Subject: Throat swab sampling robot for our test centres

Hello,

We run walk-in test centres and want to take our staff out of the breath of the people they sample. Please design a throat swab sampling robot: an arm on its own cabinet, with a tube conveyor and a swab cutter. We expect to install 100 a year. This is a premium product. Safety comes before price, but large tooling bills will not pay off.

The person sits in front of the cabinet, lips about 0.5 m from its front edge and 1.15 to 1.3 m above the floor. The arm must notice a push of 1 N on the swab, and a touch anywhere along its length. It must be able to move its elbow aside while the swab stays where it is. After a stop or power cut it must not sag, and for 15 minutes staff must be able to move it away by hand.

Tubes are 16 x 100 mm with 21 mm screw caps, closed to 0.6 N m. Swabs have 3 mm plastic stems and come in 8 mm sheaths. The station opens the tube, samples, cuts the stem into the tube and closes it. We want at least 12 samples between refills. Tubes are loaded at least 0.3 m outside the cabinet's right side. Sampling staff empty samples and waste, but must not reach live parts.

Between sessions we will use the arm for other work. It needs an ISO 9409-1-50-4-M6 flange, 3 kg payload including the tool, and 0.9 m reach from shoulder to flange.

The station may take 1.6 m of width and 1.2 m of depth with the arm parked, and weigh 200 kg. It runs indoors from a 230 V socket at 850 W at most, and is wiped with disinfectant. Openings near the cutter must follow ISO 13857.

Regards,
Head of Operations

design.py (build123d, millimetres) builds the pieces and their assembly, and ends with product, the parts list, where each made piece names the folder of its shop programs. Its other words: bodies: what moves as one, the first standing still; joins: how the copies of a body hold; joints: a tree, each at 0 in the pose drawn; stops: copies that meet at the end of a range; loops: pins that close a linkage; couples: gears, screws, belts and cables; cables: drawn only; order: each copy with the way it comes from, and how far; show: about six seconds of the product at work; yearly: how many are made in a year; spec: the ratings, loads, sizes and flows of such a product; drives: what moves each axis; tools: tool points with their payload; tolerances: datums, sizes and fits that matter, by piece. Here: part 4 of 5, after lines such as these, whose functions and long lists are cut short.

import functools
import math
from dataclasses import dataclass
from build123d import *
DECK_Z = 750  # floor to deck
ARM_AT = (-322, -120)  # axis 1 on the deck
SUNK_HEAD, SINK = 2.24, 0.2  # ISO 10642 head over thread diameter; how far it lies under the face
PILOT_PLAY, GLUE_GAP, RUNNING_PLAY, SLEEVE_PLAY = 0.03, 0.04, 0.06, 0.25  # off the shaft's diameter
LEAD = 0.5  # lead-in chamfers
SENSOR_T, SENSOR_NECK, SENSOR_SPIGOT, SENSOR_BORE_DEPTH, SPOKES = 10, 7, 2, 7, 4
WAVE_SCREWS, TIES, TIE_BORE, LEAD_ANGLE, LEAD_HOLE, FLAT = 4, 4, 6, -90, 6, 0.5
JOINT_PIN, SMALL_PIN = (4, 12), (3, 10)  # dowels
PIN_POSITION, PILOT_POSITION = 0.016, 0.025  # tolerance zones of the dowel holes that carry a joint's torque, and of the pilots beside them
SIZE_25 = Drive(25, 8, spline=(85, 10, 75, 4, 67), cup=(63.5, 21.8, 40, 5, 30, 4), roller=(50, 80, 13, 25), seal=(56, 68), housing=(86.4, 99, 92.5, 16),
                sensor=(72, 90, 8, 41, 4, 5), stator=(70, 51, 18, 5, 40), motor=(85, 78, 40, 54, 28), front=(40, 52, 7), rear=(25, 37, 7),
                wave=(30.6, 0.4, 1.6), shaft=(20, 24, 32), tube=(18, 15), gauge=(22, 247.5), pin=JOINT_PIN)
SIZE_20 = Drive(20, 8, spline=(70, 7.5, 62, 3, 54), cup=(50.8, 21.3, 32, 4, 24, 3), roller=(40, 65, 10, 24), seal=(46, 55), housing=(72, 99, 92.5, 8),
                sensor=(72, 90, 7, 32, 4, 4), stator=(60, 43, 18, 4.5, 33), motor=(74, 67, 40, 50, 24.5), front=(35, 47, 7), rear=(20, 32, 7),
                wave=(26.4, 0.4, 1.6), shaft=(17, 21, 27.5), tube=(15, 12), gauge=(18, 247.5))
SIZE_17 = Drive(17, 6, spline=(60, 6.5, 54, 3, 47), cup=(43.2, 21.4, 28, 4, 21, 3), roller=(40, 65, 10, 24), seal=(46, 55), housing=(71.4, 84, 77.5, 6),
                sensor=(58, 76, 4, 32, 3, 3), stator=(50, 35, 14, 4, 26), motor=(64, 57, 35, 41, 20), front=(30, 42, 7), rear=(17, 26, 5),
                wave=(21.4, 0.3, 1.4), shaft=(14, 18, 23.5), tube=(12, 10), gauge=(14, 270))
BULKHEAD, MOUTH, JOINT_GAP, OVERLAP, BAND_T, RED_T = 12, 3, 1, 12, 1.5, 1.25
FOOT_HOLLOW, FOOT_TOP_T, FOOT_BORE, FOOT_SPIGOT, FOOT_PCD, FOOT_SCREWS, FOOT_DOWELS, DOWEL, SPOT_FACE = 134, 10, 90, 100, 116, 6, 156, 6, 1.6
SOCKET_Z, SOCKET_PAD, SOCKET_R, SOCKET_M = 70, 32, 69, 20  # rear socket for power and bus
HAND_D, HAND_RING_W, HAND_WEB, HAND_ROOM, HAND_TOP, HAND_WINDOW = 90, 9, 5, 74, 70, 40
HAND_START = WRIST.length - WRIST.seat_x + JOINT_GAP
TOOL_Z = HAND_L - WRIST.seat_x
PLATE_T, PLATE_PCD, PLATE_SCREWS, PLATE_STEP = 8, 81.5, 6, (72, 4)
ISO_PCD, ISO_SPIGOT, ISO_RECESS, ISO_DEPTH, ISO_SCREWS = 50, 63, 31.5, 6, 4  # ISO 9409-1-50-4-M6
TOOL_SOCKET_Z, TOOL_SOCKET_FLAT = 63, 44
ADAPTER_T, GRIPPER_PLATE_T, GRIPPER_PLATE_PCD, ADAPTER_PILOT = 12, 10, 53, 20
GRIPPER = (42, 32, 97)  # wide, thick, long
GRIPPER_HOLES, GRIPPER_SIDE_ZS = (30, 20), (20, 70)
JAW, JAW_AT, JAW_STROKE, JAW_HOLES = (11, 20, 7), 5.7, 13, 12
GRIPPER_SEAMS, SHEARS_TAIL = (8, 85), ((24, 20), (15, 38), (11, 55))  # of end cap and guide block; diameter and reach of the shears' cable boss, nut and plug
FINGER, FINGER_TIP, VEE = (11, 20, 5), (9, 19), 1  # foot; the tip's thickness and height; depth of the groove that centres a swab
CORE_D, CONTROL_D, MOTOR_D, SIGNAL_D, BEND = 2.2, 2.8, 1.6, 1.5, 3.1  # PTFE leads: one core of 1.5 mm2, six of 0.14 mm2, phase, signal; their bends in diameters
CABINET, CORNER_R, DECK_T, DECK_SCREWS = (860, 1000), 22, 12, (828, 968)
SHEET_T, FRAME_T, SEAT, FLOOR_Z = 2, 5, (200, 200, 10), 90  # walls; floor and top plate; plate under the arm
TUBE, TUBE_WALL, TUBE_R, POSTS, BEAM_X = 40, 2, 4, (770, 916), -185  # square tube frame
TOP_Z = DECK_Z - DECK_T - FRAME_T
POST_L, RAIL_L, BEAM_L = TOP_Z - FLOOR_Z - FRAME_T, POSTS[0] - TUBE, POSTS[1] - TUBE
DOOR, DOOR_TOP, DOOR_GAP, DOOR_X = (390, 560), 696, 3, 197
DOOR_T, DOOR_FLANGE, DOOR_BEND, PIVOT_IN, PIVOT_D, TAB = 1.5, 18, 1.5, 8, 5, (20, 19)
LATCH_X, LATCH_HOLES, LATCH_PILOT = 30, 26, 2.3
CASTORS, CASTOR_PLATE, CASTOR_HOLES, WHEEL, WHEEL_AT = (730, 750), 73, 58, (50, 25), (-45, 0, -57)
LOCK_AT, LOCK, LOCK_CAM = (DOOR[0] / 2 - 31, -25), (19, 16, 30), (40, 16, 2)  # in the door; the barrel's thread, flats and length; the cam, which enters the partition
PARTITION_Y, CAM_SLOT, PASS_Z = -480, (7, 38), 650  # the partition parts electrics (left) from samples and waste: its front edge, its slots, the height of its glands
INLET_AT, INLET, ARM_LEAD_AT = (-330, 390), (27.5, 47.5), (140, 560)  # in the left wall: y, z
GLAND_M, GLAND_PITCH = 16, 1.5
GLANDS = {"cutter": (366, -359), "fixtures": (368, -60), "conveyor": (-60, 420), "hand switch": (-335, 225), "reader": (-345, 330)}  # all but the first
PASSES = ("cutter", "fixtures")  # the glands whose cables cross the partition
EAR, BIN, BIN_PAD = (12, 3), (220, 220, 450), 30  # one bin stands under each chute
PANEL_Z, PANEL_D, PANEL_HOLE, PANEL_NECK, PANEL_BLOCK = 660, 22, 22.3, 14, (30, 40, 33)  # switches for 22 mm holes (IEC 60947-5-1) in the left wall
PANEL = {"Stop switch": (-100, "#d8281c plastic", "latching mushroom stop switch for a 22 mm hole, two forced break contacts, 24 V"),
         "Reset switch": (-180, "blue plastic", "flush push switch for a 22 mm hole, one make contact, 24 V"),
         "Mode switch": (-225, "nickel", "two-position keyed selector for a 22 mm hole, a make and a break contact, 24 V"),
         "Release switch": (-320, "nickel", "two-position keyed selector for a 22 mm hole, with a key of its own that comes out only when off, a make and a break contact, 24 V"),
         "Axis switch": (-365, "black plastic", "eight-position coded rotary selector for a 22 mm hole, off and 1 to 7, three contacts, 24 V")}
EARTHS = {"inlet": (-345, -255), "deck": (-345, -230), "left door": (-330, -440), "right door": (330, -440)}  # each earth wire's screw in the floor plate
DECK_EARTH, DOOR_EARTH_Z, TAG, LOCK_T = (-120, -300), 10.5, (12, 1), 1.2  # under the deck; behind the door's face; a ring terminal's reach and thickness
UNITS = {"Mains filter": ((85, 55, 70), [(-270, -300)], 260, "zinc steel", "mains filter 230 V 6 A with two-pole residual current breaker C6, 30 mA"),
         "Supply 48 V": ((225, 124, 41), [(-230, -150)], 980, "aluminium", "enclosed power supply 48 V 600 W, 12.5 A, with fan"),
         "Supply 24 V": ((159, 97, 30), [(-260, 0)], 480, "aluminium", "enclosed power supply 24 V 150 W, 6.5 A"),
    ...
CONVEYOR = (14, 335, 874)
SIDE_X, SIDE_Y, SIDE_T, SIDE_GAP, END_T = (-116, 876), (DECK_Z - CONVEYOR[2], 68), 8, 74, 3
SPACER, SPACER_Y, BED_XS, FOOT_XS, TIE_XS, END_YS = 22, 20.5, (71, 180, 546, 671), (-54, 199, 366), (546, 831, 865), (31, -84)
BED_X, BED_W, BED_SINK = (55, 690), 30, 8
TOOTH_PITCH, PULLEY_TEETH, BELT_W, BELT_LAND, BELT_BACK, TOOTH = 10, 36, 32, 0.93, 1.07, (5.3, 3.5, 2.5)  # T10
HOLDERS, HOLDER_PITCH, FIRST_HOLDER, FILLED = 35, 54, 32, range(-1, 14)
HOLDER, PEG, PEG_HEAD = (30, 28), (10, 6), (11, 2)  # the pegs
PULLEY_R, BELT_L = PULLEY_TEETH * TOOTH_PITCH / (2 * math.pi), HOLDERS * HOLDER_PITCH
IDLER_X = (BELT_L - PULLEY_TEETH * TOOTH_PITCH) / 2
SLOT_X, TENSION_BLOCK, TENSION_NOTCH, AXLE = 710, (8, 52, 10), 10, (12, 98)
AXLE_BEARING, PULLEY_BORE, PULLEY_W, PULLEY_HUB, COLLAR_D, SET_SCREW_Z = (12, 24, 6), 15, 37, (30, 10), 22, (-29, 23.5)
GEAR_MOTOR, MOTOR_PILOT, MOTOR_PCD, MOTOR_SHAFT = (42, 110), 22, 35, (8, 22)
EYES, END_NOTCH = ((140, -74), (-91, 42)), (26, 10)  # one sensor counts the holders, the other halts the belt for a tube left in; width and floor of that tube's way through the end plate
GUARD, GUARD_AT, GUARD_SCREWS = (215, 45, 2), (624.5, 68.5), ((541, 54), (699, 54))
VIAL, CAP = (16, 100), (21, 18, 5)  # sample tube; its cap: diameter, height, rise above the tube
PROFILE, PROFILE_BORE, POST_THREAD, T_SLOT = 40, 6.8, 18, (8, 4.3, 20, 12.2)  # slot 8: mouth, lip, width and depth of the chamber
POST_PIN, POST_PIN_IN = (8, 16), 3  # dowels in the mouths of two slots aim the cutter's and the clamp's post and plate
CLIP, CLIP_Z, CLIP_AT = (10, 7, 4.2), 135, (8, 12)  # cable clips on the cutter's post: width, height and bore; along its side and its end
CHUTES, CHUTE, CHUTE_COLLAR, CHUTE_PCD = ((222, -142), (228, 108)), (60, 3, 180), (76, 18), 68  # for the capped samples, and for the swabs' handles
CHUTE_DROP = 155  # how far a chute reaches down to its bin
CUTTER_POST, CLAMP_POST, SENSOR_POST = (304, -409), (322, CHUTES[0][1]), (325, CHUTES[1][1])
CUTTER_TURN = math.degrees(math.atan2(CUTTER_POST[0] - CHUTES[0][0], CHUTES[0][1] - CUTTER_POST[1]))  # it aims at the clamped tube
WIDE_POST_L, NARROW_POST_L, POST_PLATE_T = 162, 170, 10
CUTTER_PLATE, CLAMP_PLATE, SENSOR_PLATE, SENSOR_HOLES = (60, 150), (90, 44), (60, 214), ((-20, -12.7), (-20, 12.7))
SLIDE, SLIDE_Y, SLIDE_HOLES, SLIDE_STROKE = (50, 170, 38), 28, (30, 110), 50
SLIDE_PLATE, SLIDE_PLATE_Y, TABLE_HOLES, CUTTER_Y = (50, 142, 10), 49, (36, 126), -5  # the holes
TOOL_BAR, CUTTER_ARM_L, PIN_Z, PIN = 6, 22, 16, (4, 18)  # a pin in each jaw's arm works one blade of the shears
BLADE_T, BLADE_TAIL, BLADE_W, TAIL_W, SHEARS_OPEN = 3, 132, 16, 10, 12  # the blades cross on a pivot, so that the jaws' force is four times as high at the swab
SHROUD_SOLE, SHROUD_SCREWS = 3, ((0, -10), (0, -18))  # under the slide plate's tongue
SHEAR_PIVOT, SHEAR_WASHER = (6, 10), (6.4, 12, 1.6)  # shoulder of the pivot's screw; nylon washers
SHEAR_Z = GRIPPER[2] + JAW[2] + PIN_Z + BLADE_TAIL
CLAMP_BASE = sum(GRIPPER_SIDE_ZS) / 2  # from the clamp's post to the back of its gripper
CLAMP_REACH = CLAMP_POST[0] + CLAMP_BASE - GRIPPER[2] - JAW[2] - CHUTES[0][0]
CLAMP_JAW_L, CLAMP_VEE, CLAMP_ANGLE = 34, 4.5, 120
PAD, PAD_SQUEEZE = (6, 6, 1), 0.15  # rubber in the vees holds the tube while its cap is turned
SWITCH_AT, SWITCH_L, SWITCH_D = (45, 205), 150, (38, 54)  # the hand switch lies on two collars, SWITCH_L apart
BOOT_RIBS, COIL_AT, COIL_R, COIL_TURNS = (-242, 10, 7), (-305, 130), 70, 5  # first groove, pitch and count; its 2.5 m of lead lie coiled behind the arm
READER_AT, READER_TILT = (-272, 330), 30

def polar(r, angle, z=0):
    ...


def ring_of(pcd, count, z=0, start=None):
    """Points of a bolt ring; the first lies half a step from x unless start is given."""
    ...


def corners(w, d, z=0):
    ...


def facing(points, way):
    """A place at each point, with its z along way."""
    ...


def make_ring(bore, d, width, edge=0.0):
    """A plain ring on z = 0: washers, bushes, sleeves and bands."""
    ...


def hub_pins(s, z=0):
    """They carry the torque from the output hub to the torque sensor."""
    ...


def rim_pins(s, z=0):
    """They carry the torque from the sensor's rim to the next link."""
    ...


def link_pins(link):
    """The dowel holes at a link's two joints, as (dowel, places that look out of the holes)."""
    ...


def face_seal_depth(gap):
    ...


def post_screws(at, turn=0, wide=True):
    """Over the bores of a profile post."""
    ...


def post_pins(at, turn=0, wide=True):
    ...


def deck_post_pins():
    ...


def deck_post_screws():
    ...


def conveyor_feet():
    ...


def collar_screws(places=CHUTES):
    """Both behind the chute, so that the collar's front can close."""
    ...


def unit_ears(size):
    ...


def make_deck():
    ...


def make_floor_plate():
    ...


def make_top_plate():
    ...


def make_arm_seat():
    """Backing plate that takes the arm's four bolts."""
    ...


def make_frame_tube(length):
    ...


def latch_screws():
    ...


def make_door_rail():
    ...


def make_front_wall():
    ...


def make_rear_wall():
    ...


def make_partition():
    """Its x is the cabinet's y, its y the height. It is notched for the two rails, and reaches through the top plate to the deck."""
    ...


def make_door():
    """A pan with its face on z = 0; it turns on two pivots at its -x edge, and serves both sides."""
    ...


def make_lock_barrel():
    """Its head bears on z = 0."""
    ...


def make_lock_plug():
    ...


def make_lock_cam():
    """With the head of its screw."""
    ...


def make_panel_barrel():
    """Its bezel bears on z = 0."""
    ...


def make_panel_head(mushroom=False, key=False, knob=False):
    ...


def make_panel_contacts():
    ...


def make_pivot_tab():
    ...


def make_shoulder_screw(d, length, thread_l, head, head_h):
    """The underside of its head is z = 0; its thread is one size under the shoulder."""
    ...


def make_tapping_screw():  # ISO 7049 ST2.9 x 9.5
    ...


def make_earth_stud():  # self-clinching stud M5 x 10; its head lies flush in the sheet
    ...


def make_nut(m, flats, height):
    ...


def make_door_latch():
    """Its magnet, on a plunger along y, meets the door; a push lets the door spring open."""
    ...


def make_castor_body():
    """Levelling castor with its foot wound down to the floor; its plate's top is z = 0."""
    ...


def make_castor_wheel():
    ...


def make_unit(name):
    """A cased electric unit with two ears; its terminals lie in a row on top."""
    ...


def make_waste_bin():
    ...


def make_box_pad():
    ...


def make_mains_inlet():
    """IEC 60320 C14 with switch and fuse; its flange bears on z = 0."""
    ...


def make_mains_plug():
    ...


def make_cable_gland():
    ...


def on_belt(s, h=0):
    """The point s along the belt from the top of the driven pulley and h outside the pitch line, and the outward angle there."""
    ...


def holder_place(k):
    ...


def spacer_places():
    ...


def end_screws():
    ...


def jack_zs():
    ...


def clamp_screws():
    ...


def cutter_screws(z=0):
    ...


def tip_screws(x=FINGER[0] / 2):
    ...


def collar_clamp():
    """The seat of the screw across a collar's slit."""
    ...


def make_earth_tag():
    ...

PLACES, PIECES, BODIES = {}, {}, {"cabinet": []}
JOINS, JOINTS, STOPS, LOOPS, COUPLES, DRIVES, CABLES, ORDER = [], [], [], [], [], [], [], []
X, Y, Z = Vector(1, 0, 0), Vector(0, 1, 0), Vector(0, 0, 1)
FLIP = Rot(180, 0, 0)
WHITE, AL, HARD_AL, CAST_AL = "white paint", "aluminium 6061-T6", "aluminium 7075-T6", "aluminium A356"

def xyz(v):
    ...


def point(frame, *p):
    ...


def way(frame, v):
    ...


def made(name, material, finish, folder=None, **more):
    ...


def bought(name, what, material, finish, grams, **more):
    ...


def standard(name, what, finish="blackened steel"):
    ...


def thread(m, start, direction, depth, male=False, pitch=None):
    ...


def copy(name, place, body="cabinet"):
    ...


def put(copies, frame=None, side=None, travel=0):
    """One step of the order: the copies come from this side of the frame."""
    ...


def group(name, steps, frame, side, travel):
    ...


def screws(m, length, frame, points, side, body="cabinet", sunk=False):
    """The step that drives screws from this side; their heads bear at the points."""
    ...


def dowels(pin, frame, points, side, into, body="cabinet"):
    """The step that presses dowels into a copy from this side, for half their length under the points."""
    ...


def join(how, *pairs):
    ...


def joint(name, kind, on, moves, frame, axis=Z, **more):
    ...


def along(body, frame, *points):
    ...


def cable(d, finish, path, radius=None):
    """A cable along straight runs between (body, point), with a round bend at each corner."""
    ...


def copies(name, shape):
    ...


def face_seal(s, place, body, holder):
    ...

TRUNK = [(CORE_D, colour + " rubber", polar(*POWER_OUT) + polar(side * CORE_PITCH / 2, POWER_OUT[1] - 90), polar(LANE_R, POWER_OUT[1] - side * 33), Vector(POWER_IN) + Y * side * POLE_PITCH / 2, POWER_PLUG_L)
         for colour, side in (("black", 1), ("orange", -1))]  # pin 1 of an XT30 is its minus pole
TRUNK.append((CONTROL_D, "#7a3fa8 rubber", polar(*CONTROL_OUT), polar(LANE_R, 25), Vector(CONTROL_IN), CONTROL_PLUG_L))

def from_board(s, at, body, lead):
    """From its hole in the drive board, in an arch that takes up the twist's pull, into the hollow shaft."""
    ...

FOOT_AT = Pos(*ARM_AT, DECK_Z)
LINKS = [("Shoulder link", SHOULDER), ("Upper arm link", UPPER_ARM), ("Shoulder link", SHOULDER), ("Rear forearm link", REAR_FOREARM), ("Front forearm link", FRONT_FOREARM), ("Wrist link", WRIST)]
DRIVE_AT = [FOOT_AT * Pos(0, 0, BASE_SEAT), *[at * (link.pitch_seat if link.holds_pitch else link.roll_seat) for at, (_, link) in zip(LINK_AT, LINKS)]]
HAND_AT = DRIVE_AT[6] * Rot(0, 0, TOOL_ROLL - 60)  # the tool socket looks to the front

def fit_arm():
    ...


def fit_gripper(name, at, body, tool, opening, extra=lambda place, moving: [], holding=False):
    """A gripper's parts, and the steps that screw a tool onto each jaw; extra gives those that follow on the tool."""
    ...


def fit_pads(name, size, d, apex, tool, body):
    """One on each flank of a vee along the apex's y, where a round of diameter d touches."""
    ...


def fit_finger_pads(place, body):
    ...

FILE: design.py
def fit_hand():
    s, at = SIZE_17, HAND_AT
    body = copy(made("Hand body", AL, WHITE), at, "hand")
    ring = copy(made("Hand ring", AL, "black paint", "Wrist ring"), at * Pos(0, 0, HAND_START), "hand")
    seal = face_seal(s, at * Pos(0, 0, HAND_START + face_seal_depth(JOINT_GAP)) * FLIP, "hand", body)
    socket_at = at * Location(Plane((0, -TOOL_SOCKET_FLAT, TOOL_SOCKET_Z), x_dir=Z, z_dir=-Y))
    socket = copy(bought("Tool socket", "circular connector M8 A, 4 pins, panel socket, 30 V, 3 A", "brass, nickel plated", "nickel", 5,
                         threads=[thread(8, (0, 0, 0), -Z, 6, True, 1), thread(8, (0, 0, 8), -Z, 5, True, 1)]), socket_at, "hand")
    plug = copy(bought("Tool plug", "circular plug M8 A, 4 pins, angled, on the gripper's lead", "pa66", "black plastic", 8, threads=[thread(8, (0, 0, 0), Z, 5, pitch=1)]), socket_at * Pos(0, 0, 3), "hand")
    converter = copy(bought("Tool converter", "potted DC/DC converter 48 V to 24 V, 30 W, with the bus passed through", "epoxy", "black plastic", 9), at * Pos(23, 0, s.face_z + HAND_WEB), "hand")
    flange = copy(made("Tool flange", AL, "aluminium"), at, "hand")
    tool = at * Pos(0, 0, TOOL_Z)
    adapter = copy(made("Adapter", AL, "aluminium"), tool, "hand")
    pin = copy(standard(f"Dowel {DOWEL}x12", f"ISO2338 {DOWEL}x12", "bright steel"), tool * Pos(ISO_PCD / 2, 0, -6), "hand")
    plate_at = tool * Pos(0, 0, ADAPTER_T)
    plate = copy(made("Gripper plate", AL, "aluminium"), plate_at, "hand")
    gripper, fingers = fit_gripper("gripper", plate_at * Pos(0, 0, GRIPPER_PLATE_T), "hand", made("Finger", "stainless steel 304", "steel"), 2, fit_finger_pads)
    join("glue", (ring, body), (converter, body))
    join("press", (pin, flange))
    gripper_steps = [put(gripper), put(plate, at, -Z, 10), screws(3, 12, plate_at, corners(*GRIPPER_HOLES, 3.5), -Z, "hand"), *fingers]
    ORDER.extend([*group("hand body", [put(body), put(ring, at, -Z, 12), put(seal, at, -Z, 6), put(socket, socket_at, Z, 10)], at, Z, 35),
                  screws(3, 12, at, ring_of(s.rim_pcd, s.screws, s.face_z + HAND_WEB), Z, "hand"), put(converter, at, Z, 20), put(flange, at, Z, 8),
                  screws(3, 10, at, ring_of(PLATE_PCD, PLATE_SCREWS, HAND_TOP + PLATE_T - 3.5, 0), Z, "hand"), put(pin, at, Z, 10), put(adapter, at, Z, 10),
                  screws(6, 16, tool, ring_of(ISO_PCD, ISO_SCREWS, ADAPTER_T - 6.5), Z, "hand"), *group("gripper", gripper_steps, at, Z, 10),
                  screws(4, 12, plate_at, ring_of(GRIPPER_PLATE_PCD, 2, GRIPPER_PLATE_T - 4.5, 90), Z, "hand"), put(plug, socket_at, Z, 10)])
    z = s.face_z + HAND_WEB + 6
    lead = TRUNK[-1]  # only the control lead goes on to the hand, where a loose loop shares its twist
    rise = along("hand", DRIVE_AT[6], lead[3] + Z * s.nut_z, lead[3] + Z * z)
    cable(*lead[:2], from_board(s, DRIVE_AT[6], "wrist", lead) + rise + along("hand", at, (-4, 24, z), (-24, 18, z), (-30, -3, z), (-16, -18, z), (4, -8, z), (18, -8, z)))
    cable(CONTROL_D, "black rubber", along("hand", at, (23, -13, z), (21, -22, z), (0, -28, TOOL_SOCKET_Z), (0, 6 - TOOL_SOCKET_FLAT, TOOL_SOCKET_Z)))
    y, z = -TOOL_SOCKET_FLAT - 15, TOOL_Z + ADAPTER_T + GRIPPER_PLATE_T
    cable(4, "black rubber", along("hand", at, (0, y, TOOL_SOCKET_Z + 16), (0, y, z - 8), (0, -GRIPPER[1] / 2 - 12, z + 12), (0, -GRIPPER[1] / 2, z + 12)))
    return flange


# ---------------------------------------------------------------- the cabinet
WORLD, DECK_AT, UNDER_DECK, FLOOR_AT = Location(), Pos(0, 0, DECK_Z), Pos(0, 0, DECK_Z - DECK_T), Pos(0, 0, FLOOR_Z + FRAME_T)
STEEL, SHEET_STEEL = "mild steel S235", "steel DC01"
PIVOT_X, PIVOT_Y, PIVOT_ZS = DOOR_X + DOOR[0] / 2 - PIVOT_IN, PIVOT_IN - CABINET[1] / 2, (DOOR_TOP - DOOR[1] - 1, DOOR_TOP + 1)
INLET_FRAME = Location(Plane((-CABINET[0] / 2, *INLET_AT), x_dir=-Y, z_dir=-X))
ARM_LEAD_FRAME = Location(Plane((-CABINET[0] / 2, *ARM_LEAD_AT), z_dir=-X))
PANEL_AT = {name: Location(Plane((-CABINET[0] / 2, y, PANEL_Z), x_dir=-Y, z_dir=-X)) for name, (y, *_) in PANEL.items()}


def rail_at(y):
    return Location(Plane((0, y, TOP_Z - TUBE / 2), x_dir=Y, z_dir=X))


def through_door(copies, lift=130):
    return {"put": copies, "path": [[0, 0, lift], [0, -CABINET[1], 0]]}


EARTH_AT = {name: FLOOR_AT * Pos(*at) * Rot(0, 0, 180 * (at[0] > 0)) for name, at in EARTHS.items()}
DECK_EARTH_AT = UNDER_DECK * Pos(*DECK_EARTH) * FLIP
DOOR_AT = {name: Location(Plane((side * DOOR_X, -CABINET[1] / 2, DOOR_TOP - DOOR[1] / 2), x_dir=X * -side, z_dir=Y)) for side, name in ((-1, "left door"), (1, "right door"))}
DOOR_EARTH_AT = {name: Location(Plane(point(at, DOOR_T - DOOR[0] / 2, 0, DOOR_EARTH_Z), x_dir=-Z, z_dir=way(at, X))) for name, at in DOOR_AT.items()}


def fit_earth(at, body="cabinet", stud=False):
    """A ring terminal on bare metal, under a lock washer and a screw, or a nut where there is a stud."""
    tag = copy(bought("Earth tag", "ring terminal M5, 2.5 mm2", "copper", "tin", 1), at, body)
    lock = copy(bought("Lock washer", f"spring lock washer M5, DIN 127 B, 5.1 x 9.2 x {LOCK_T}", "spring steel", "zinc steel", 0.4), at * Pos(0, 0, TAG[1]), body)
    top = at * Pos(0, 0, TAG[1] + LOCK_T)
    last = put(copy(standard("Nut M5", "ISO4032 M5", "zinc steel"), top, body), at, Z, 10) if stud else screws(5, 8, top, [(0, 0, 0)], Z, body)
    return [put(tag, at, Z, 10), put(lock, at, Z, 10), last]


def cable_gland(at):
    return copy(bought("Cable gland", f"cable gland M{GLAND_M} x {GLAND_PITCH}, polyamide", "pa6", "black plastic", 5, threads=[thread(GLAND_M, (0, 0, 0), -Z, 10, True, GLAND_PITCH)]), at)


def fit_sheet_gland(at):
    nut = bought("Gland nut", f"lock nut M{GLAND_M} x {GLAND_PITCH} for a cable gland, polyamide", "pa6", "black plastic", 1.3, threads=[thread(GLAND_M, (0, 0, 0), Z, 5, pitch=GLAND_PITCH)])
    return [put(cable_gland(at), at, Z, 12), put(copy(nut, at * Pos(0, 0, -SHEET_T) * FLIP), at, -Z, 10)]


def fit_panel_switch(name):
    (_, finish, what), at = PANEL[name], PANEL_AT[name]
    barrel = copy(bought(f"{name} barrel", what, "pa66", "black plastic", 12, threads=[thread(PANEL_D, (0, 0, 0), -Z, PANEL_NECK, True, 1.5)]), at)
    head = copy(bought(f"{name} head", what, "brass, nickel plated" if finish == "nickel" else "pa66", finish, 8), at)
    nut = copy(bought(f"{name} nut", what, "pa66", "grey plastic", 3, threads=[thread(PANEL_D, (0, 0, 0), Z, 5, pitch=1.5)]), at * Pos(0, 0, -SHEET_T) * FLIP)
    contacts = copy(bought(f"{name} contacts", what, "pa66", "grey plastic", 25), at)
    return [put([barrel, head], at, Z, PANEL_NECK + 2), *[{"put": [part], "path": [[330, 0, 0], [0, 0, DECK_Z]]} for part in (nut, contacts)]]  # through the open top


def fit_frame():
    """MIG fillets on the frame, stitches on the walls; powder coated after welding."""
    top = copy(made("Top plate", STEEL, WHITE), Pos(0, 0, TOP_Z))
    seat = copy(made("Arm seat", STEEL, WHITE), Pos(*ARM_AT, TOP_Z - SEAT[2]))
    posts = [copy(made("Frame post", STEEL, WHITE), Pos(p) * Rot(0, 0, 180 * (p.Y < 0))) for p in corners(*POSTS, TOP_Z - POST_L / 2)]
    rails = [copy(made(name, STEEL, WHITE), rail_at(side * POSTS[1] / 2)) for name, side in (("Door rail", -1), ("Rear rail", 1))]
    beam = copy(made("Frame beam", STEEL, WHITE), Location(Plane((BEAM_X, 0, TOP_Z - TUBE / 2), x_dir=-X, z_dir=Y)))
    floor = copy(made("Floor plate", STEEL, WHITE), Pos(0, 0, FLOOR_Z))
    tabs = [[copy(made("Pivot tab", STEEL, WHITE), Pos(side * PIVOT_X, PIVOT_Y, z)) for z in (PIVOT_ZS[0] - FRAME_T, PIVOT_ZS[1])] for side in (-1, 1)]
    walls = [copy(made(name, SHEET_STEEL, WHITE), Pos(0, 0, FLOOR_Z)) for name in ("Front wall", "Rear wall")]
    partition = copy(made("Partition", SHEET_STEEL, WHITE), Location(Plane.YZ.offset(-SHEET_T / 2)))
    join("weld", *[(partition, part) for part in (floor, *rails, *walls)])
    join("weld", *[(part, top) for part in (seat, beam, *rails, *posts, *walls)], *[(part, floor) for part in (*posts, *walls)], walls,
         *[(rails[k % 2], post) for k, post in enumerate(posts)], *[(beam, rail) for rail in rails], *[(tab, post) for pair, post in zip(tabs, posts[::2]) for tab in pair])
    steps = [put(top), put(seat, WORLD, -Z, 20), put(posts, WORLD, -Z, 20), put(rails, WORLD, -Z, POST_L), put(beam, WORLD, -Z, POST_L), put(tabs[0] + tabs[1], WORLD, -Y, 30),
             put(partition, WORLD, -Z, 60), put(floor, WORLD, -Z, 20), put(walls[0], WORLD, -Y, 520), put(walls[1], WORLD, Y, 520)]
    ORDER.extend(steps)
    return walls[0]


def fit_cabinet():
    front = fit_frame()
    what = "levelling castor, plate 73 x 73, nylon wheel 50 x 25, 250 kg"
    for k, p in enumerate(corners(*CASTORS, FLOOR_Z)):
        at = Pos(p) * Rot(0, 0, 180 * (p.X < 0))
        axle = at * Location(Plane(WHEEL_AT, z_dir=Y))
        parts = [copy(bought("Castor body", what, "aluminium", "light grey paint", 520), at), copy(bought("Castor wheel", what, "pa6", "black plastic", 55), axle, f"castor {k + 1}")]
        joint(f"castor {k + 1}", "hinge", "cabinet", f"castor {k + 1}", axle)
        ORDER.extend([put(parts, at, -Z, 20), screws(5, 10, at, corners(CASTOR_HOLES, CASTOR_HOLES, -5), -Z)])
    ears = []
    for name, (size, places, grams, finish, what) in UNITS.items():
        ORDER.append(through_door([copy(bought(name, what, "aluminium" if finish == "aluminium" else "steel and plastic", finish, grams), FLOOR_AT * Pos(*at)) for at in places]))
        ears += [Vector(*at, EAR[1]) + p for at in places for p in unit_ears(size)]
    ORDER.extend([through_door(screws(4, 8, FLOOR_AT, ears, Z)["put"]), *[through_door(step["put"]) for at in EARTH_AT.values() for step in fit_earth(at)]])
    inlet = copy(bought("Mains inlet", "mains entry module C14 with two-pole rocker and fuse T6.3 A, 5 x 20, 250 V 10 A, for a 2 mm panel", "pa6", "black plastic", 28), INLET_FRAME)
    plug = copy(bought("Mains plug", "mains cord 3 x 1.5 mm2 with connector C13, 10 A", "pvc", "black plastic", 25), INLET_FRAME * Pos(0, -13.5, 3))
    join("snap", (inlet, front))
    join("press", (plug, inlet))  # its contacts' springs hold it
    rail = rail_at(-POSTS[1] / 2)
    latches = [copy(bought("Door latch", "magnetic push latch 16 x 40, screwed, 12 mm travel, 15 N", "abs", "white plastic", 12), Pos(side * LATCH_X, -POSTS[1] / 2, TOP_Z - TUBE) * FLIP) for side in (-1, 1)]
    tapping = [copy(standard("Tapping screw", "TAPPING 2.9x9.5", "zinc steel"), rail * at) for at in facing([p - Y * 3 for p in latch_screws()], -Y)]
    ORDER.extend([put(inlet, WORLD, -X, 30), put(plug, WORLD, -X, 25), put(latches, WORLD, -Z, 20), put(tapping, WORLD, -Z, 12)])
    for at in (ARM_LEAD_FRAME, *[Location(Plane((SHEET_T / 2, GLANDS[name][1], PASS_Z), z_dir=X)) for name in PASSES]):
        ORDER.extend(fit_sheet_gland(at))
    for name in PANEL:
        ORDER.extend(fit_panel_switch(name))
    fit_bins()
    fit_doors(front, latches)


def fit_bins():
    """The clamp lets a capped sample down its chute into the padded box; the arm drops the swab's handle down the other."""
    box_at, bin_at = [FLOOR_AT * Pos(*at) for at in CHUTES]
    bucket = copy(bought("Waste bin", "clinical waste bin 18 litres, {} x {} x {}".format(*BIN), "PP", "yellow plastic", 750), bin_at)
    what = "specimen box 18 litres, {} x {} x {}, with foam floor".format(*BIN)
    box = [copy(bought("Sample box", what, "PP", "blue plastic", 750), box_at), copy(bought("Sample box pad", what, "foam", "white plastic", 30), box_at * Pos(0, 0, 2))]
    join("rests", (bucket, "Floor plate-1"), (box[0], "Floor plate-1"))
    ORDER.extend([through_door([bucket], 45), through_door(box, 45)])


def fit_lock(door, name):
    """The steps that fit a door's lock, and the step for its cam once the door hangs. The two locks have different keys."""
    at, what = DOOR_AT[door] * Pos(*LOCK_AT) * FLIP, f"quarter-turn cabinet lock M{LOCK[0]} x 1, {LOCK[2]} long, with screwed tongue {LOCK_CAM[0]} and its own key"
    barrel = copy(bought("Lock barrel", what, "zinc die-cast", "chrome", 29, threads=[thread(LOCK[0], (0, 0, 0), -Z, LOCK[2], True, 1)]), at, door)
    nut = copy(bought("Lock nut", what, "steel", "zinc steel", 3.2, threads=[thread(LOCK[0], (0, 0, 0), Z, 3, pitch=1)]), at * Pos(0, 0, -DOOR_T) * FLIP, door)
    plug, cam = copy(bought("Lock plug", what, "zinc die-cast", "zinc steel", 24), at, name), copy(bought("Lock cam", what, "steel", "zinc steel", 12), at, name)
    joint(name, "hinge", door, name, at, range=[0, 90], holds_by=[plug, barrel])
    return [put([barrel, plug], at, Z, LOCK[2] + 2), put(nut, at, -Z, LOCK[2])], put(cam, at, -X, 20)


def fit_doors(wall, latches):
    pivot = bought("Pivot screw", f"shoulder screw {PIVOT_D} x 3, M4, 12.9", "alloy steel 12.9", "blackened steel", 2, threads=[thread(4, (0, 0, -3), -Z, 5, True)])
    swing = round(2 * math.degrees(math.atan2(PIVOT_IN + DOOR_GAP, PIVOT_IN)), 1)  # its face meets the wall's edge
    for side, name, latch in ((-1, "left door", latches[0]), (1, "right door", latches[1])):
        low, high = [Pos(side * PIVOT_X, PIVOT_Y, z) for z in PIVOT_ZS]
        washer = copy(standard("Pivot washer", f"NYLON M{PIVOT_D}", "white plastic"), low)
        door, earth = copy(made("Door", SHEET_STEEL, WHITE), DOOR_AT[name], name), DOOR_EARTH_AT[name]
        stud = copy(standard("Earth stud", "STUD M5x10", "zinc steel"), earth * Pos(0, 0, -DOOR_T), name)
        join("press", (stud, door))
        key = name.replace("door", "lock")
        joint(name, "hinge", "cabinet", name, low, Z * side, range=[0, swing], holds_by="hand", after={key: 90})  # shut, the latch's magnet holds it
        lock, cam = fit_lock(name, key)
        STOPS.extend([{"joint": name, "at": 0, "between": [door, latch]}, {"joint": name, "at": swing, "between": [door, wall]}])
        ORDER.extend([put(washer, WORLD, Z, 5), *group(name, [put(door), put(stud, earth, -Z, 12), *fit_earth(earth, name, True), *lock], WORLD, -Y, 40), cam])
        for at, up in ((low * Pos(0, 0, 3), 1), (high * Pos(0, 0, -3) * FLIP, -1)):  # through the open top
            ORDER.append({"put": [copy(pivot, at)], "path": [[0, 0, 200 * up], [-100 * side, 0, 0], [0, 200, 0], [-250 * side, 0, 0], [0, 0, DECK_Z]]})


# ---------------------------------------------------------------- the conveyor
CONVEYOR_AT = Location(Plane(CONVEYOR, x_dir=X, z_dir=-Y))


def sample_tube(at):
    what = "virus sampling tube 10 ml, 16 x 100, with screw cap"
    return [copy(bought("Sample tube", what, "PP", "#f1dfe2 plastic", 8, prop=True), at), copy(bought("Tube cap", what, "PP", "#d8281c plastic", 2.5, prop=True), at)]


def set_screw(m, length, frame, tip, side, body="cabinet"):
    name = standard(f"Set screw M{m}x{length}", f"ISO4026 M{m}x{length}")
    return put(copy(name, frame * facing([Vector(tip) + side * length], side)[0], body), frame, side, length + 4)


def fit_conveyor():
    at, out, body = CONVEYOR_AT, SIDE_GAP / 2 + SIDE_T, "belt pulley"
    turn = at * Rot(0, 0, 90 + 180 / PULLEY_TEETH)
    rear = copy(made("Rear side plate", AL, WHITE), at * Pos(0, 0, -out))
    front = copy(made("Front side plate", AL, WHITE), at * Pos(0, 0, SIDE_GAP / 2))
    what = "planetary gear motor 42 mm, 24 V, 60 rpm, 5 N m, encoder"
    motor = [copy(bought("Gear motor", what, "steel", "zinc steel", 610, threads=[thread(4, p, -Z, 8) for p in ring_of(MOTOR_PCD, 4)]), at * Pos(0, 0, -out)),
             copy(bought("Gear motor shaft", what, "steel", "bright steel", 12), turn * Pos(0, 0, -out), body)]
    spacers = [copy(made("Spacer", AL, "aluminium"), at * Pos(p)) for p in spacer_places()]
    bed_at = at * Location(Plane((0, SPACER_Y + SPACER / 2, 0), x_dir=X, z_dir=Y))
    bed = copy(made("Belt bed", "acetal (POM)", "white plastic"), bed_at)
    shaft = copy(made("Drive shaft", "steel C45", "blackened steel"), turn, body)
    what = f"timing pulley T10, {PULLEY_TEETH} teeth, {BELT_W} mm belt, "
    pulley = copy(bought("Driven pulley", what + f"bore {PULLEY_BORE}", "aluminium 6061", "aluminium", 620, threads=[thread(5, (PULLEY_HUB[0] / 2, 0, SET_SCREW_Z[1]), -X, (PULLEY_HUB[0] - PULLEY_BORE) / 2)]), turn, body)
    idler_at, what = at * Pos(IDLER_X, 0, 0), what + "idler with two ball bearings"
    idler = [copy(bought("Idler pulley", what, "aluminium 6061", "aluminium", 570), idler_at, "idler"), copy(bought("Idler sleeve", what, "steel", "bright steel", 120), idler_at)]
    axle = copy(made("Idler axle", "steel C45", "blackened steel"), idler_at)
    belt = copy(bought("Belt", f"timing belt T10, {BELT_W} wide, endless, {BELT_L} long, with {HOLDERS} welded pegs", "polyurethane rubber", "white plastic", 300), at)
    holders = [copy(made("Tube holder", "acetal (POM)", "white plastic"), at * holder_place(k)) for k in range(HOLDERS)]
    what = "ball bearing 6901-2RS"
    bearing = [copy(bought(f"Bearing 6901 {ring} ring", what, "bearing steel", "blackened steel", grams), at * Pos(0, 0, out - AXLE_BEARING[2]), on) for ring, grams, on in (("outer", 7, "cabinet"), ("inner", 4, body))]
    block_x = SIDE_X[1] - TENSION_NOTCH + TENSION_BLOCK[0] / 2
    blocks = [copy(made("Tension block", STEEL, "grey steel"), at * Pos(block_x, 0, z)) for z in jack_zs()]
    end_at = at * Location(Plane((SIDE_X[0], 0, 0), x_dir=Z, z_dir=-X))
    end = copy(made("End plate", AL, WHITE), end_at)
    guard = copy(made("Guard", AL, "#4d555c paint"), at * Pos(*GUARD_AT, out))
    eye = bought("Holder sensor", "photoelectric sensor M12 x 1, 24 V, range 20", "brass, nickel plated", "nickel", 25, threads=[thread(12, (0, 0, 0), -Z, 24, True, 1)])
    eyes = [copy(eye, at * Pos(*p, -out) * FLIP) for p in EYES]
    join("press", (bearing[0], front), (bearing[1], shaft))
    join("snap", *[(holder, belt) for holder in holders])
    joint("conveyor", "hinge", "cabinet", body, at, -Z)
    joint("idler", "hinge", "cabinet", "idler", idler_at, -Z)
    COUPLES.append({"follows": "idler", "drive": "conveyor", "between": [idler[0], pulley], "belt": belt})
    DRIVES.append({"joint": "conveyor", "by": motor, "rated": 1.5, "peak": 1.5, "speed": 360, "brake": False})  # its driver limits the current, so that the belt pulls 26 N at most and pinches no finger
    ways = {}
    for k, holder in enumerate(holders):
        ways.setdefault(round(on_belt(FIRST_HOLDER + k * HOLDER_PITCH)[1]), []).append(holder)
    side_screws = lambda z, side: screws(5, 16, at, [p + Z * z for p in spacer_places()], side)
    shaft_steps = [put(shaft), put(pulley, at, Z, 70), set_screw(5, 8, turn, (PULLEY_BORE / 2 - FLAT, 0, SET_SCREW_Z[1]), X, body)]
    motor_steps = [put(rear), put(motor, at, -Z, 30), screws(4, 14, at, ring_of(MOTOR_PCD, 4, -SIDE_GAP / 2 - SINK), Z, sunk=True), put(eyes, at, -Z, 30)]
    steps = [put(front), put(bearing, at, Z, 10), *group("conveyor shaft", shaft_steps, at, -Z, 20),  # the shaft is pressed in while both its end and the bearing's inner ring are free
             put(spacers, at, -Z, 10), side_screws(out, Z), put(bed, at, Y, 50), screws(5, 25, bed_at, [(x, 0, SPACER - BED_SINK) for x in BED_XS], Z),
             put(axle, at, -Z, 20), put(idler, at, -Z, 90), {"put": [belt], "in_place": "wound"},  # the endless belt is laid over both pulleys while the idler is slack
             *[put(some, at, polar(1, angle), 8) for angle, some in ways.items()],
             *group("conveyor motor", motor_steps, at, -Z, 25), side_screws(-out, -Z), set_screw(4, 6, turn, (MOTOR_SHAFT[0] / 2 - FLAT, 0, SET_SCREW_Z[0]), X, body),
             put(blocks, at, X, 15), screws(5, 120, at, [(block_x + TENSION_BLOCK[0] / 2, 0, z) for z in jack_zs()], X),
             put(end, at, -X, 10), screws(4, 12, end_at, [p + Z * END_T for p in end_screws()], Z), put(guard, at, Z, 10), screws(4, 10, at, [(*p, out + GUARD[2]) for p in GUARD_SCREWS], Z)]
    return [*group("conveyor", steps, WORLD, Z, 20), screws(5, 25, UNDER_DECK, conveyor_feet(), -Z)]


def load_tubes():
    """The arm takes each tube from the first upright holder, and the holders go round empty."""
    for k in FILLED:
        place = CONVEYOR_AT * holder_place(k) * Pos(0, 0, PEG[1])
        tube = sample_tube(place)
        join("rests", (tube[0], f"Tube holder-{k % HOLDERS + 1}"))
        ORDER.append(put(tube, place, Z, HOLDER[1]))


# ---------------------------------------------------------------- clamp, cutter and chutes
CUTTER_AT = DECK_AT * Pos(*CUTTER_POST) * Rot(0, 0, CUTTER_TURN)
SLIDE_AT = CUTTER_AT * Pos(0, 0, WIDE_POST_L + POST_PLATE_T)
TABLE_AT = SLIDE_AT * Pos(0, SLIDE_PLATE_Y, SLIDE[2])
SHEARS_AT = TABLE_AT * Location(Plane((0, CUTTER_Y - SLIDE_PLATE_Y, SLIDE_PLATE[2] + GRIPPER[1] / 2), x_dir=X, z_dir=Y))
CLAMP_AT = DECK_AT * Location(Plane((CLAMP_POST[0] + CLAMP_BASE, CLAMP_POST[1], NARROW_POST_L + POST_PLATE_T + GRIPPER[1] / 2), x_dir=Y, z_dir=-X))
SENSOR_AT = DECK_AT * Pos(*SENSOR_POST, WIDE_POST_L + POST_PLATE_T)
CLIPS_AT = [CUTTER_AT * Location(Plane((-PROFILE / 2, CLIP_AT[0], CLIP_Z), x_dir=-Y, z_dir=-X)), CUTTER_AT * Location(Plane((CLIP_AT[1], -PROFILE, CLIP_Z), x_dir=X, z_dir=-Y))]


def fit_post(at, name, wide=True, pinned=True):
    length = WIDE_POST_L if wide else NARROW_POST_L
    post, plate = copy(made("Wide post" if wide else "Narrow post", "aluminium 6063-T6", "aluminium"), at), copy(made(name, AL, "aluminium"), at * Pos(0, 0, length))
    pins = [dowels(POST_PIN, at, post_pins((0, 0, length), wide=wide), -Z, plate)] if pinned else []
    return [put(plate), *pins, put(post, at, -Z, 10), screws(8, 25, at, post_screws((0, 0, length + POST_PLATE_T - SINK), wide=wide), Z, sunk=True)]


def fit_clamp_tip(place, body):
    tip, screw = copy(made("Clamp tip", "stainless steel 304", "bright steel"), place, body), standard("Tip screw", "ISO4762 M2.5x10", "zinc steel")
    pads = fit_pads("Clamp pad", PAD, VIAL[0], place * Pos(CLAMP_VEE - FINGER[0] / 2, 0, CLAMP_REACH), "Clamp tip", body)
    return [put(tip, place, Z, CLAMP_JAW_L), put([copy(screw, place * at, body) for at in facing(tip_screws(), X)], place, X, 12), *pads]


def fit_pin(place, body, arm):
    """It hangs from a cutter arm into the slot of a blade."""
    pin = copy(standard("Dowel {}x{}".format(*PIN), "ISO2338 {}x{}".format(*PIN), "bright steel"), Pos(0, 0, TOOL_BAR / 2 - PIN[1]) * Pos(point(place, 0, 0, PIN_Z)), body)
    join("press", (pin, arm))
    return put(pin, WORLD, Z, PIN[1] + 2)


def fit_blades():
    """Two levers between nylon washers on a shoulder screw; a wave washer under its head presses their flat faces together."""
    (d, length), t, table = SHEAR_PIVOT, SHEAR_WASHER[2], "cutter table"
    pivot = SHEARS_AT * Location(Plane((0, GRIPPER[1] / 2, SHEAR_Z), x_dir=X, z_dir=-Y))
    x = JAW_AT + SHEARS_OPEN
    swing = math.degrees(math.atan2(x, BLADE_TAIL) - math.asin(JAW_AT / math.hypot(x, BLADE_TAIL)))
    washers = [copy(standard("Blade washer", f"NYLON M{d}", "white plastic"), pivot * Pos(0, 0, z), table) for z in (0, t + 2 * BLADE_T)]
    blades, pins = [], []
    for turn, side, name in ((0, "first", "lower blade"), (180, "second", "upper blade")):
        at, jaw = pivot * Pos(0, 0, t + BLADE_T) * Rot(0, turn, 0) * FLIP * Rot(0, 0, -swing), f"shears {side} jaw"
        place = SHEARS_AT * Rot(0, 0, turn) * Pos(x, 0, GRIPPER[2] + JAW[2])
        blades.append(copy(made("Blade", "stainless steel 420", "blackened steel"), at, name))
        pins.append(fit_pin(place, jaw, f"Cutter arm-{len(blades)}"))
        joint(name, "hinge", table, name, at)
        LOOPS.append({"between": [name, jaw], "type": "slot", "at": xyz(above(point(place, 0, 0, PIN_Z), point(at, 0, 0, BLADE_T / 2).Z)), "axis": xyz(Z), "along": xyz(way(at, Y))})
    spring = copy(standard("Blade spring", f"DIN137 M{d}", "bright steel"), pivot * Pos(0, 0, 2 * t + 2 * BLADE_T), table)
    screw = copy(bought("Blade screw", f"fitted bolt with a ground shoulder {d} x {length} and thread M5, class 12.9", "alloy steel 12.9", "blackened steel", 5.9, threads=[thread(5, (0, 0, -length), -Z, 9.5, True)]), pivot * Pos(0, 0, length), table)
    shroud = copy(made("Blade shroud", "PA12", "light grey paint"), pivot, table)
    return [put(washers[0], WORLD, Z, 5), *[put(blade, pivot, Y, 45) for blade in blades], put(washers[1], WORLD, Z, 5), put(spring, WORLD, Z, 5), put(screw, WORLD, Z, 22), *pins,
            put(shroud, pivot, Y, 70), screws(3, 10, pivot, [(*p, -SLIDE_PLATE[2] - SHROUD_SOLE) for p in SHROUD_SCREWS], -Z, table)]


def fit_fixtures():
    collars = [copy(made("Chute collar", AL, "aluminium"), DECK_AT * Pos(*at)) for at in CHUTES]
    chutes = [copy(made("Chute", "acrylic", "clear"), DECK_AT * Pos(*at, -CHUTE_DROP)) for at in CHUTES]
    join("clamp", *zip(collars, chutes))
    order = [put(collars, WORLD, Z, 10), screws(4, 20, UNDER_DECK, collar_screws(), -Z), put(chutes, WORLD, Z, CHUTE_DROP + 25),
             screws(4, 14, DECK_AT, [Vector(*at) + collar_clamp().origin for at in CHUTES], X)]

    eye = copy(bought("Chute sensor", "photoelectric sensor 20 x 31 x 11, 24 V, range 150", "pbt", "light grey plastic", 12), SENSOR_AT)
    steps = [*fit_post(DECK_AT * Pos(*SENSOR_POST), "Sensor plate", pinned=False), put(eye, WORLD, Z, 10), screws(3, 16, SENSOR_AT, [(*p, 11) for p in SENSOR_HOLES], Z)]
    order.extend(group("chute sensor", steps, WORLD, Z, 10))

    at = DECK_AT * Pos(*CLAMP_POST)
    opening = (VIAL[0] / 2 + PAD[2] - PAD_SQUEEZE) / math.sin(math.radians(CLAMP_ANGLE / 2)) - CLAMP_VEE + FINGER[0] / 2 - JAW_AT
    steps = fit_post(at, "Clamp plate", False)
    gripper, jaws = fit_gripper("clamp", CLAMP_AT, "cabinet", made("Clamp jaw", "steel C45", "blackened steel"), round(opening, 2), fit_clamp_tip, holding=True)
    order.extend(group("clamp", [*steps, put(gripper, at, Z, 10), screws(3, 16, at, [p + Z * NARROW_POST_L for p in clamp_screws()], -Z), *jaws], WORLD, Z, 10))
    order.append(put(sample_tube(Pos(*CHUTES[0], CLAMP_AT.position.Z + TOOL_BAR / 2 + CAP[1] - CAP[2] - VIAL[1])), WORLD, Z, VIAL[1] + 10))

    steps = fit_post(CUTTER_AT, "Cutter plate")
    for at in CLIPS_AT:
        clip = copy(bought("Cable clip", f"self-adhesive cable clip {CLIP[0]} x {CLIP[0]} for a cable of 4", "pa66", "black plastic", 0.3), at)
        join("glue", (clip, f"Wide post-{len(PLACES['Wide post'])}"))
        steps.append(put(clip, at, Z, 5))
    what = f"electric slide table actuator with servo motor and lead screw, 24 V 1 A, stroke {SLIDE_STROKE}, 50 N, CAN"
    slide = [copy(bought("Slide base", what, "aluminium", "grey steel", 620, threads=[thread(5, p, Z, 8) for p in corners(*SLIDE_HOLES)]), SLIDE_AT),
             copy(bought("Slide table", what, "aluminium", "aluminium", 230, threads=[thread(4, p, -Z, 9) for p in corners(*TABLE_HOLES)]), TABLE_AT, "cutter table")]
    plate = copy(made("Slide plate", HARD_AL, "aluminium"), TABLE_AT, "cutter table")
    joint("cutter slide", "slide", "cabinet", "cutter table", TABLE_AT, Y, range=[-SLIDE_STROKE, 0])
    DRIVES.append({"joint": "cutter slide", "by": slide, "rated": 50, "peak": 50, "speed": 200, "brake": False})
    gripper, arms = fit_gripper("shears", SHEARS_AT, "cutter table", made("Cutter arm", "steel C45", "blackened steel"), SHEARS_OPEN)
    head = [put(gripper), put(plate, WORLD, -Z, 10), screws(3, 12, TABLE_AT, cutter_screws(3.5), -Z, "cutter table")]
    steps += [put(slide, WORLD, Z, 10), screws(5, 16, SLIDE_AT, corners(*SLIDE_HOLES, -POST_PLATE_T), -Z), *group("shears", head, WORLD, Z, 10),
              screws(4, 16, TABLE_AT, corners(*TABLE_HOLES, SLIDE_PLATE[2] - SINK), Z, "cutter table", True), *arms, *fit_blades()]
    return [*order, *group("cutter", steps, WORLD, Z, 10), screws(8, 25, UNDER_DECK, deck_post_screws(), -Z)]


def fit_deck():
    """Conveyor and fixtures are screwed on from below before the deck goes onto the cabinet."""
    deck = copy(made("Deck", AL, WHITE), UNDER_DECK)
    steps = [put(deck), put([cable_gland(DECK_AT * Pos(*at)) for at in GLANDS.values()], WORLD, Z, 15), *fit_earth(DECK_EARTH_AT),
             dowels(POST_PIN, DECK_AT, deck_post_pins(), Z, deck), *fit_conveyor(), *fit_fixtures()]
    ORDER.extend([*group("deck", steps, WORLD, Z, CHUTE_DROP + 10), screws(5, 18, DECK_AT, corners(*DECK_SCREWS, -SINK), Z, sunk=True)])
    return deck


# ---------------------------------------------------------------- hand switch, code reader and the station's cables
SWITCH_TILT = math.atan2(SWITCH_D[1] - SWITCH_D[0], 2 * SWITCH_L)
SWITCH_FRAME = DECK_AT * Pos(*SWITCH_AT, SWITCH_D[1] / 2 * math.cos(SWITCH_TILT)) * Rot(0, 90 - math.degrees(SWITCH_TILT), 0)
READER_FRAME = DECK_AT * Pos(*READER_AT)


def fit_loose_units(deck):
    what = "hand-held three-position enabling switch with emergency stop button, two channels each, 24 V"
    switch = [copy(bought(name, what, "pa6", finish, grams), SWITCH_FRAME * Pos(0, 0, z)) for name, finish, grams, z in
              (("Switch grip", "black plastic", 190, 0), ("Switch key", "#f2d410 plastic", 14, -SWITCH_L), ("Switch head", "#f2d410 plastic", 26, 0), ("Stop button", "#d8281c plastic", 8, 0))]
    what = "presentation bar code reader on its stand, USB 5 V 0.3 A"
    reader = [copy(bought("Reader stand", what, "abs", "black plastic", 110), READER_FRAME), copy(bought("Reader head", what, "abs", "#f2c010 plastic", 45), READER_FRAME)]
    join("rests", (switch[0], deck), (reader[0], deck))
    join("press", reader[::-1])  # the head is sold on its stand, and tilts there
    ORDER.extend([put(switch, WORLD, Z, 10), put(reader, WORLD, Z, 10)])


def terminal(name, place, unit=0):
    """A terminal on top of a unit; place runs from -1 to 1 along its row."""
    (w, _, h), places = UNITS[name][:2]
    return point(FLOOR_AT, places[unit][0] + place * (w / 2 - 7), places[unit][1], h)


def above(p, z):
    return Vector(p.X, p.Y, z)

def loop(d, finish, path, first, last):
    """A cable that hangs in a smooth curve through (body, point), with the directions at its ends."""
    ways = [first, *[((b[1] - a[1]).normalized() + (c[1] - b[1]).normalized()).normalized() for a, b, c in zip(path, path[1:], path[2:])], last]
    CABLES.append({"d": d, "finish": finish, "through": [[body, xyz(p), xyz(u)] for (body, p), u in zip(path, ways)]})


def still(*points):
    return along("cabinet", WORLD, *points)


def wire_cabinet():
    """The first terminal strip shares out the 24 V, the second takes the arm's lead."""
    relay, strip, arm = functools.partial(terminal, "Safety relay"), functools.partial(terminal, "Terminal strip"), functools.partial(terminal, "Terminal strip", unit=1)
    for k, (d, colour, a, b) in enumerate((
            (7, "grey", terminal("Mains filter", 0.2), terminal("Supply 48 V", -1)), (7, "grey", terminal("Mains filter", 0.9), terminal("Supply 24 V", -1)),
            (6, "orange", terminal("Supply 48 V", 0.3), terminal("Contactor", -1)), (5, "orange", terminal("Contactor", 1), terminal("Contactor", -1, 1)),
            (5, "orange", terminal("Contactor", 1, 1), terminal("Inrush limiter", -1)), (6, "orange", terminal("Inrush limiter", 1), terminal("Brake chopper", 0.9)),
            (6, "orange", terminal("Brake chopper", 0.5), arm(-1)), (4, "orange", terminal("Supply 48 V", 0.9), terminal("Standby supply", -0.8)),
            (4, "orange", terminal("Standby supply", 0.8), arm(1)), (4, "orange", arm(0.8), relay(1)), (3, "yellow", relay(0.88), arm(0.5)), (3, "yellow", relay(0.62), arm(-0.2)),
            (4, "orange", terminal("Standby supply", 0.4), terminal("Standby converter", -1)), (4, "blue", terminal("Standby converter", 0.3), terminal("Controller", 0.2)),
            (4, "blue", terminal("Standby converter", 1), relay(0.38)),
            (5, "blue", terminal("Supply 24 V", 0.8), strip(-1)), (4, "blue", strip(-0.4), terminal("Motor driver", -1)),
            (4, "blue", strip(-0.1), relay(0.75)), (3, "yellow", relay(-1), terminal("Contactor", 0)), (3, "yellow", relay(-0.75), terminal("Contactor", 0, 1)),
            (3, "yellow", relay(0.5), terminal("Controller", -0.2)), (4, "#7a3fa8", terminal("Controller", 0.35), arm(0.2)),
            (4, "#7a3fa8", terminal("Controller", 0.5), terminal("Motor driver", 0)), (4, "#7a3fa8", terminal("Controller", 0.65), strip(0.2)))):
        z = FLOOR_Z + 150 + 8 * k
        cable(d, colour + " rubber", still(a, above(a, z), above(b, z), b))
    for k, (at, end) in enumerate(zip(PANEL_AT.values(), (relay(-0.5), relay(-0.3), relay(-0.1), relay(0.08), terminal("Controller", -0.05)))):
        for side in (-1, 1):  # to the switch and back
            start, pole = point(at, -8 * side, 0, -PANEL_NECK - PANEL_BLOCK[2]), end + Y * 3 * side
            cable(3, "yellow rubber", still(start, start + X * 30, above(pole, PANEL_Z - 80 - 10 * k), pole))
    inlet, end = point(INLET_FRAME, 0, 0, -24), terminal("Mains filter", -0.8)
    cable(7, "grey rubber", still(inlet, inlet + X * 45, above(end, inlet.Z - 30), end))
    earth, lug = {name: point(at, TAG[0], 0, TAG[1]) for name, at in EARTH_AT.items()}, point(DECK_EARTH_AT, TAG[0], 0, TAG[1])
    cable(3, "green rubber", still(inlet - Z * 14, inlet + X * 25 - Z * 14, above(earth["inlet"], 250), earth["inlet"]))
    cable(3, "green rubber", still(lug, above(lug, TOP_Z - 90), above(earth["deck"], 450), earth["deck"]))
    for name, at in DOOR_EARTH_AT.items():
        end, inward = earth[name], way(at, Z)
        loop(3, "green rubber", along(name, at, (TAG[0], 0, TAG[1] + 1.5), (60, 0, 28)) + still(above(end, 280) + inward * 25, above(end, 180) + inward * 10, end), -Z, -Z)
    cord = point(INLET_FRAME, 0, -13.5, 39)
    loop(8, "black rubber", still(cord, cord + Vector(-38, 0, -42), cord + Vector(-33, 10, -200), cord + Vector(-60, 90, 4 - cord.Z), cord + Vector(-90, 400, 4 - cord.Z)), -X, Y)
    plug, wall, end = point(FOOT_AT, -32, SOCKET_R + 34.5, SOCKET_Z), ARM_LEAD_FRAME.position, arm(-0.6)
    cable(9, "black rubber", still(plug, plug - X * 30, (-445, 70, 778), wall + Vector(-48, 0, 80), wall - X * 48, wall + X * 50, above(end, wall.Z - 80), end), 32)


def wire_deck():
    def down(d, finish, gland, outside, first, end, lane=Vector()):
        top, z = point(DECK_AT, *GLANDS[gland], 15) + lane, PASS_Z - lane.X
        loop(d, finish, outside + still(top), first, -Z)
        cable(d, finish, still(top, above(top, z), *[(-60, top.Y, z)] * (gland in PASSES), above(end, PASS_Z - 90), end))

    down(8, "black rubber", "cutter", along("cutter table", SHEARS_AT, (0, 0, -SHEARS_TAIL[-1][1])) + still((360, -500, 970), (412, -475, 905), (424, -425, 826), (388, -378, 794)),
         way(SHEARS_AT, -Z), terminal("Terminal strip", 1))
    side, end = [[point(at, x, 0, CLIP[1] / 2) for x in (-CLIP[0], 0, CLIP[0])] for at in CLIPS_AT]
    down(4, "grey rubber", "fixtures", along("cabinet", SLIDE_AT, (-SLIDE[0] / 2, 48, 12), (-43, 48, -4), (-33, 40, -30)) + still(*side)
         + along("cabinet", CUTTER_AT, (-30, -28, CLIP_Z - 6), (-24, -42, CLIP_Z - 8), (-10, -46, CLIP_Z - 4)) + still(*end) + along("cabinet", SLIDE_AT, (39, -34, -40), (47, -8, -48), (46, 60, -70), (140, 230, -80)), way(SLIDE_AT, -X), terminal("Terminal strip", 0.8), polar(2.4, 270))
    down(4, "black rubber", "fixtures", along("cabinet", CLAMP_AT, (0, 0, 0), (24, 22, -24), (72, 100, -8)), X, terminal("Terminal strip", 0.6), polar(2.4, 30))
    down(4, "black rubber", "fixtures", along("cabinet", SENSOR_AT, (-13, 0, 5), (36, -20, 4), (50, -110, -50)), X, terminal("Controller", 1), polar(2.4, 150))
    motor = point(CONVEYOR_AT, -GEAR_MOTOR[0] / 2, 0, -SIDE_GAP / 2 - SIDE_T - GEAR_MOTOR[1] + 15)
    down(5, "black rubber", "conveyor", still(motor, motor + Vector(-42, -28, -38)), -X, terminal("Motor driver", 1), polar(2.35, 70))
    count, halt = [point(CONVEYOR_AT, *at, -SIDE_GAP / 2 - SIDE_T - 20) for at in EYES]
    down(4, "black rubber", "conveyor", still(count, count + Vector(-24, 22, 2), count + Vector(-180, 18, 2)), Y, terminal("Controller", 0.9), polar(2.85, -52))
    down(4, "black rubber", "conveyor", still(halt, halt + Vector(4, 22, -28)), Y, terminal("Controller", 0.8), polar(2.85, 192))
    coil = [point(DECK_AT, *COIL_AT) + polar(COIL_R, 90 + 45 * k, 4 + 0.8 * k) for k in range(8 * COIL_TURNS)]
    down(6, "grey rubber", "hand switch", still(point(SWITCH_FRAME, 0, 0, -254), *coil, point(DECK_AT, *GLANDS["hand switch"]) + Vector(32, -10, 48)), way(SWITCH_FRAME, -Z), terminal("Safety relay", 0.25))
    down(4, "black rubber", "reader", along("cabinet", READER_FRAME, (-17, 0, 22), (-55, 0, 36)), -X, terminal("Controller", -0.5))


def pin_tolerances():
    """The dowels that carry torque have next to no play. So their holes are reamed in one set-up, from the probed pilot, and measured for their position."""
    pins = lambda points: [{"at": xyz(p), "size": "H7", "position": PIN_POSITION} for p in points]
    pilot = lambda p, d: {"at": xyz(Vector(p)), "d": d, "position": PILOT_POSITION}
    face = SIZE_17.face_z
    features = {"Hand body": [*pins(rim_pins(SIZE_17, face + HAND_WEB / 2)), pilot((0, 0, face - SENSOR_T / 2), SIZE_17.sensor[1])],
                "Tool flange": [*pins([polar(ISO_PCD / 2, 0, TOOL_Z - 2)]), pilot((0, 0, TOOL_Z - 2), ISO_RECESS)],
                "Adapter": [*pins([polar(ISO_PCD / 2, 0, 2)]), pilot((0, 0, -2), ISO_RECESS - PILOT_PLAY)]}
    for s in (SIZE_25, SIZE_20, SIZE_17):
        features[f"Output hub {s.size}"] = pins(hub_pins(s, s.hub_z[1] - 2))
        features[f"Torque sensor {s.size}"] = [*pins(hub_pins(s, s.nut_z) + rim_pins(s, s.face_z - 2)), pilot((0, 0, s.face_z - SENSOR_T / 2), s.sensor[1] - PILOT_PLAY)]
    for name, link in LINKS:
        features[name] = pins([point(at, 0, 0, -2) for at in dict(link_pins(link))[JOINT_PIN]])
    return {name: {"features": listed} for name, listed in features.items()}


fit_cabinet()
DECK = fit_deck()
fit_arm()
TOOL_FLANGE = fit_hand()
load_tubes()
fit_loose_units(DECK)
wire_cabinet()
wire_deck()

if __name__ == "__main__":
    assembly = Compound(children=[
        *copies("Top plate", make_top_plate()),  # Top plate
        *copies("Arm seat", make_arm_seat()),  # Arm seat
        *copies("Frame post", make_frame_tube(POST_L)),  # Frame post
        *copies("Door rail", make_door_rail()),  # Door rail
        *copies("Rear rail", make_frame_tube(RAIL_L)),  # Rear rail
        *copies("Frame beam", make_frame_tube(BEAM_L)),  # Frame beam
        *copies("Floor plate", make_floor_plate()),  # Floor plate
        *copies("Pivot tab", make_pivot_tab()),  # Pivot tab
        *copies("Front wall", make_front_wall()),  # Front wall
        *copies("Rear wall", make_rear_wall()),  # Rear wall
        *copies("Partition", make_partition()),  # Partition
        *copies("Castor body", make_castor_body()),  # Castor body
        *copies("Castor wheel", make_castor_wheel()),  # Castor wheel
        *copies("Mains filter", make_unit("Mains filter")),  # Mains filter
        *copies("Supply 48 V", make_unit("Supply 48 V")),  # Supply 48 V
        *copies("Supply 24 V", make_unit("Supply 24 V")),  # Supply 24 V
        *copies("Brake chopper", make_unit("Brake chopper")),  # Brake chopper
        *copies("Contactor", make_unit("Contactor")),  # Contactor
        *copies("Inrush limiter", make_unit("Inrush limiter")),  # Inrush limiter
        *copies("Standby supply", make_unit("Standby supply")),  # Standby supply
        *copies("Standby converter", make_unit("Standby converter")),  # Standby converter
        *copies("Safety relay", make_unit("Safety relay")),  # Safety relay
        *copies("Controller", make_unit("Controller")),  # Controller
        *copies("Motor driver", make_unit("Motor driver")),  # Motor driver
        *copies("Terminal strip", make_unit("Terminal strip")),  # Terminal strip
        *copies("Earth tag", make_earth_tag()),  # Earth tag
        *copies("Lock washer", make_ring(5.1, 9.2, LOCK_T)),  # Lock washer
        *copies("Mains inlet", make_mains_inlet()),  # Mains inlet
        *copies("Mains plug", make_mains_plug()),  # Mains plug
        *copies("Gland nut", make_nut(GLAND_M, 22, 5)),  # Gland nut
        *copies("Door latch", make_door_latch()),  # Door latch
        *copies("Tapping screw", make_tapping_screw()),  # Tapping screw
        *copies("Cable gland", make_cable_gland()),  # Cable gland
        *copies("Waste bin", make_waste_bin()),  # Waste bin
        *copies("Sample box", make_waste_bin()),  # Sample box
        *copies("Sample box pad", make_box_pad()),  # Sample box pad
        *copies("Stop switch barrel", make_panel_barrel()),  # Stop switch barrel
        *copies("Stop switch head", make_panel_head(mushroom=True)),  # Stop switch head
        *copies("Stop switch nut", make_ring(PANEL_D, 29, 5, LEAD)),  # Stop switch nut
        *copies("Stop switch contacts", make_panel_contacts()),  # Stop switch contacts
        *copies("Reset switch barrel", make_panel_barrel()),  # Reset switch barrel
        *copies("Reset switch head", make_panel_head()),  # Reset switch head
        *copies("Reset switch nut", make_ring(PANEL_D, 29, 5, LEAD)),  # Reset switch nut
        *copies("Reset switch contacts", make_panel_contacts()),  # Reset switch contacts
        *copies("Mode switch barrel", make_panel_barrel()),  # Mode switch barrel
        *copies("Mode switch head", make_panel_head(key=True)),  # Mode switch head
        *copies("Mode switch nut", make_ring(PANEL_D, 29, 5, LEAD)),  # Mode switch nut
        *copies("Mode switch contacts", make_panel_contacts()),  # Mode switch contacts
        *copies("Release switch barrel", make_panel_barrel()),  # Release switch barrel
        *copies("Release switch head", make_panel_head(key=True)),  # Release switch head
        *copies("Release switch nut", make_ring(PANEL_D, 29, 5, LEAD)),  # Release switch nut
        *copies("Release switch contacts", make_panel_contacts()),  # Release switch contacts
        *copies("Axis switch barrel", make_panel_barrel()),  # Axis switch barrel
        *copies("Axis switch head", make_panel_head(knob=True)),  # Axis switch head
        *copies("Axis switch nut", make_ring(PANEL_D, 29, 5, LEAD)),  # Axis switch nut
        *copies("Axis switch contacts", make_panel_contacts()),  # Axis switch contacts
        *copies("Pivot washer", make_ring(5.3, 10, 1)),  # Pivot washer
        *copies("Door", make_door()),  # Door
        *copies("Lock barrel", make_lock_barrel()),  # Lock barrel
        *copies("Lock plug", make_lock_plug()),  # Lock plug
        *copies("Lock nut", make_nut(LOCK[0], 22, 3)),  # Lock nut
        *copies("Lock cam", make_lock_cam()),  # Lock cam
        *copies("Earth stud", make_earth_stud()),  # Earth stud
        *copies("Pivot screw", make_shoulder_screw(PIVOT_D, 3, 5, 8, 3)),  # Pivot screw
        *copies("Deck", make_deck()),  # Deck
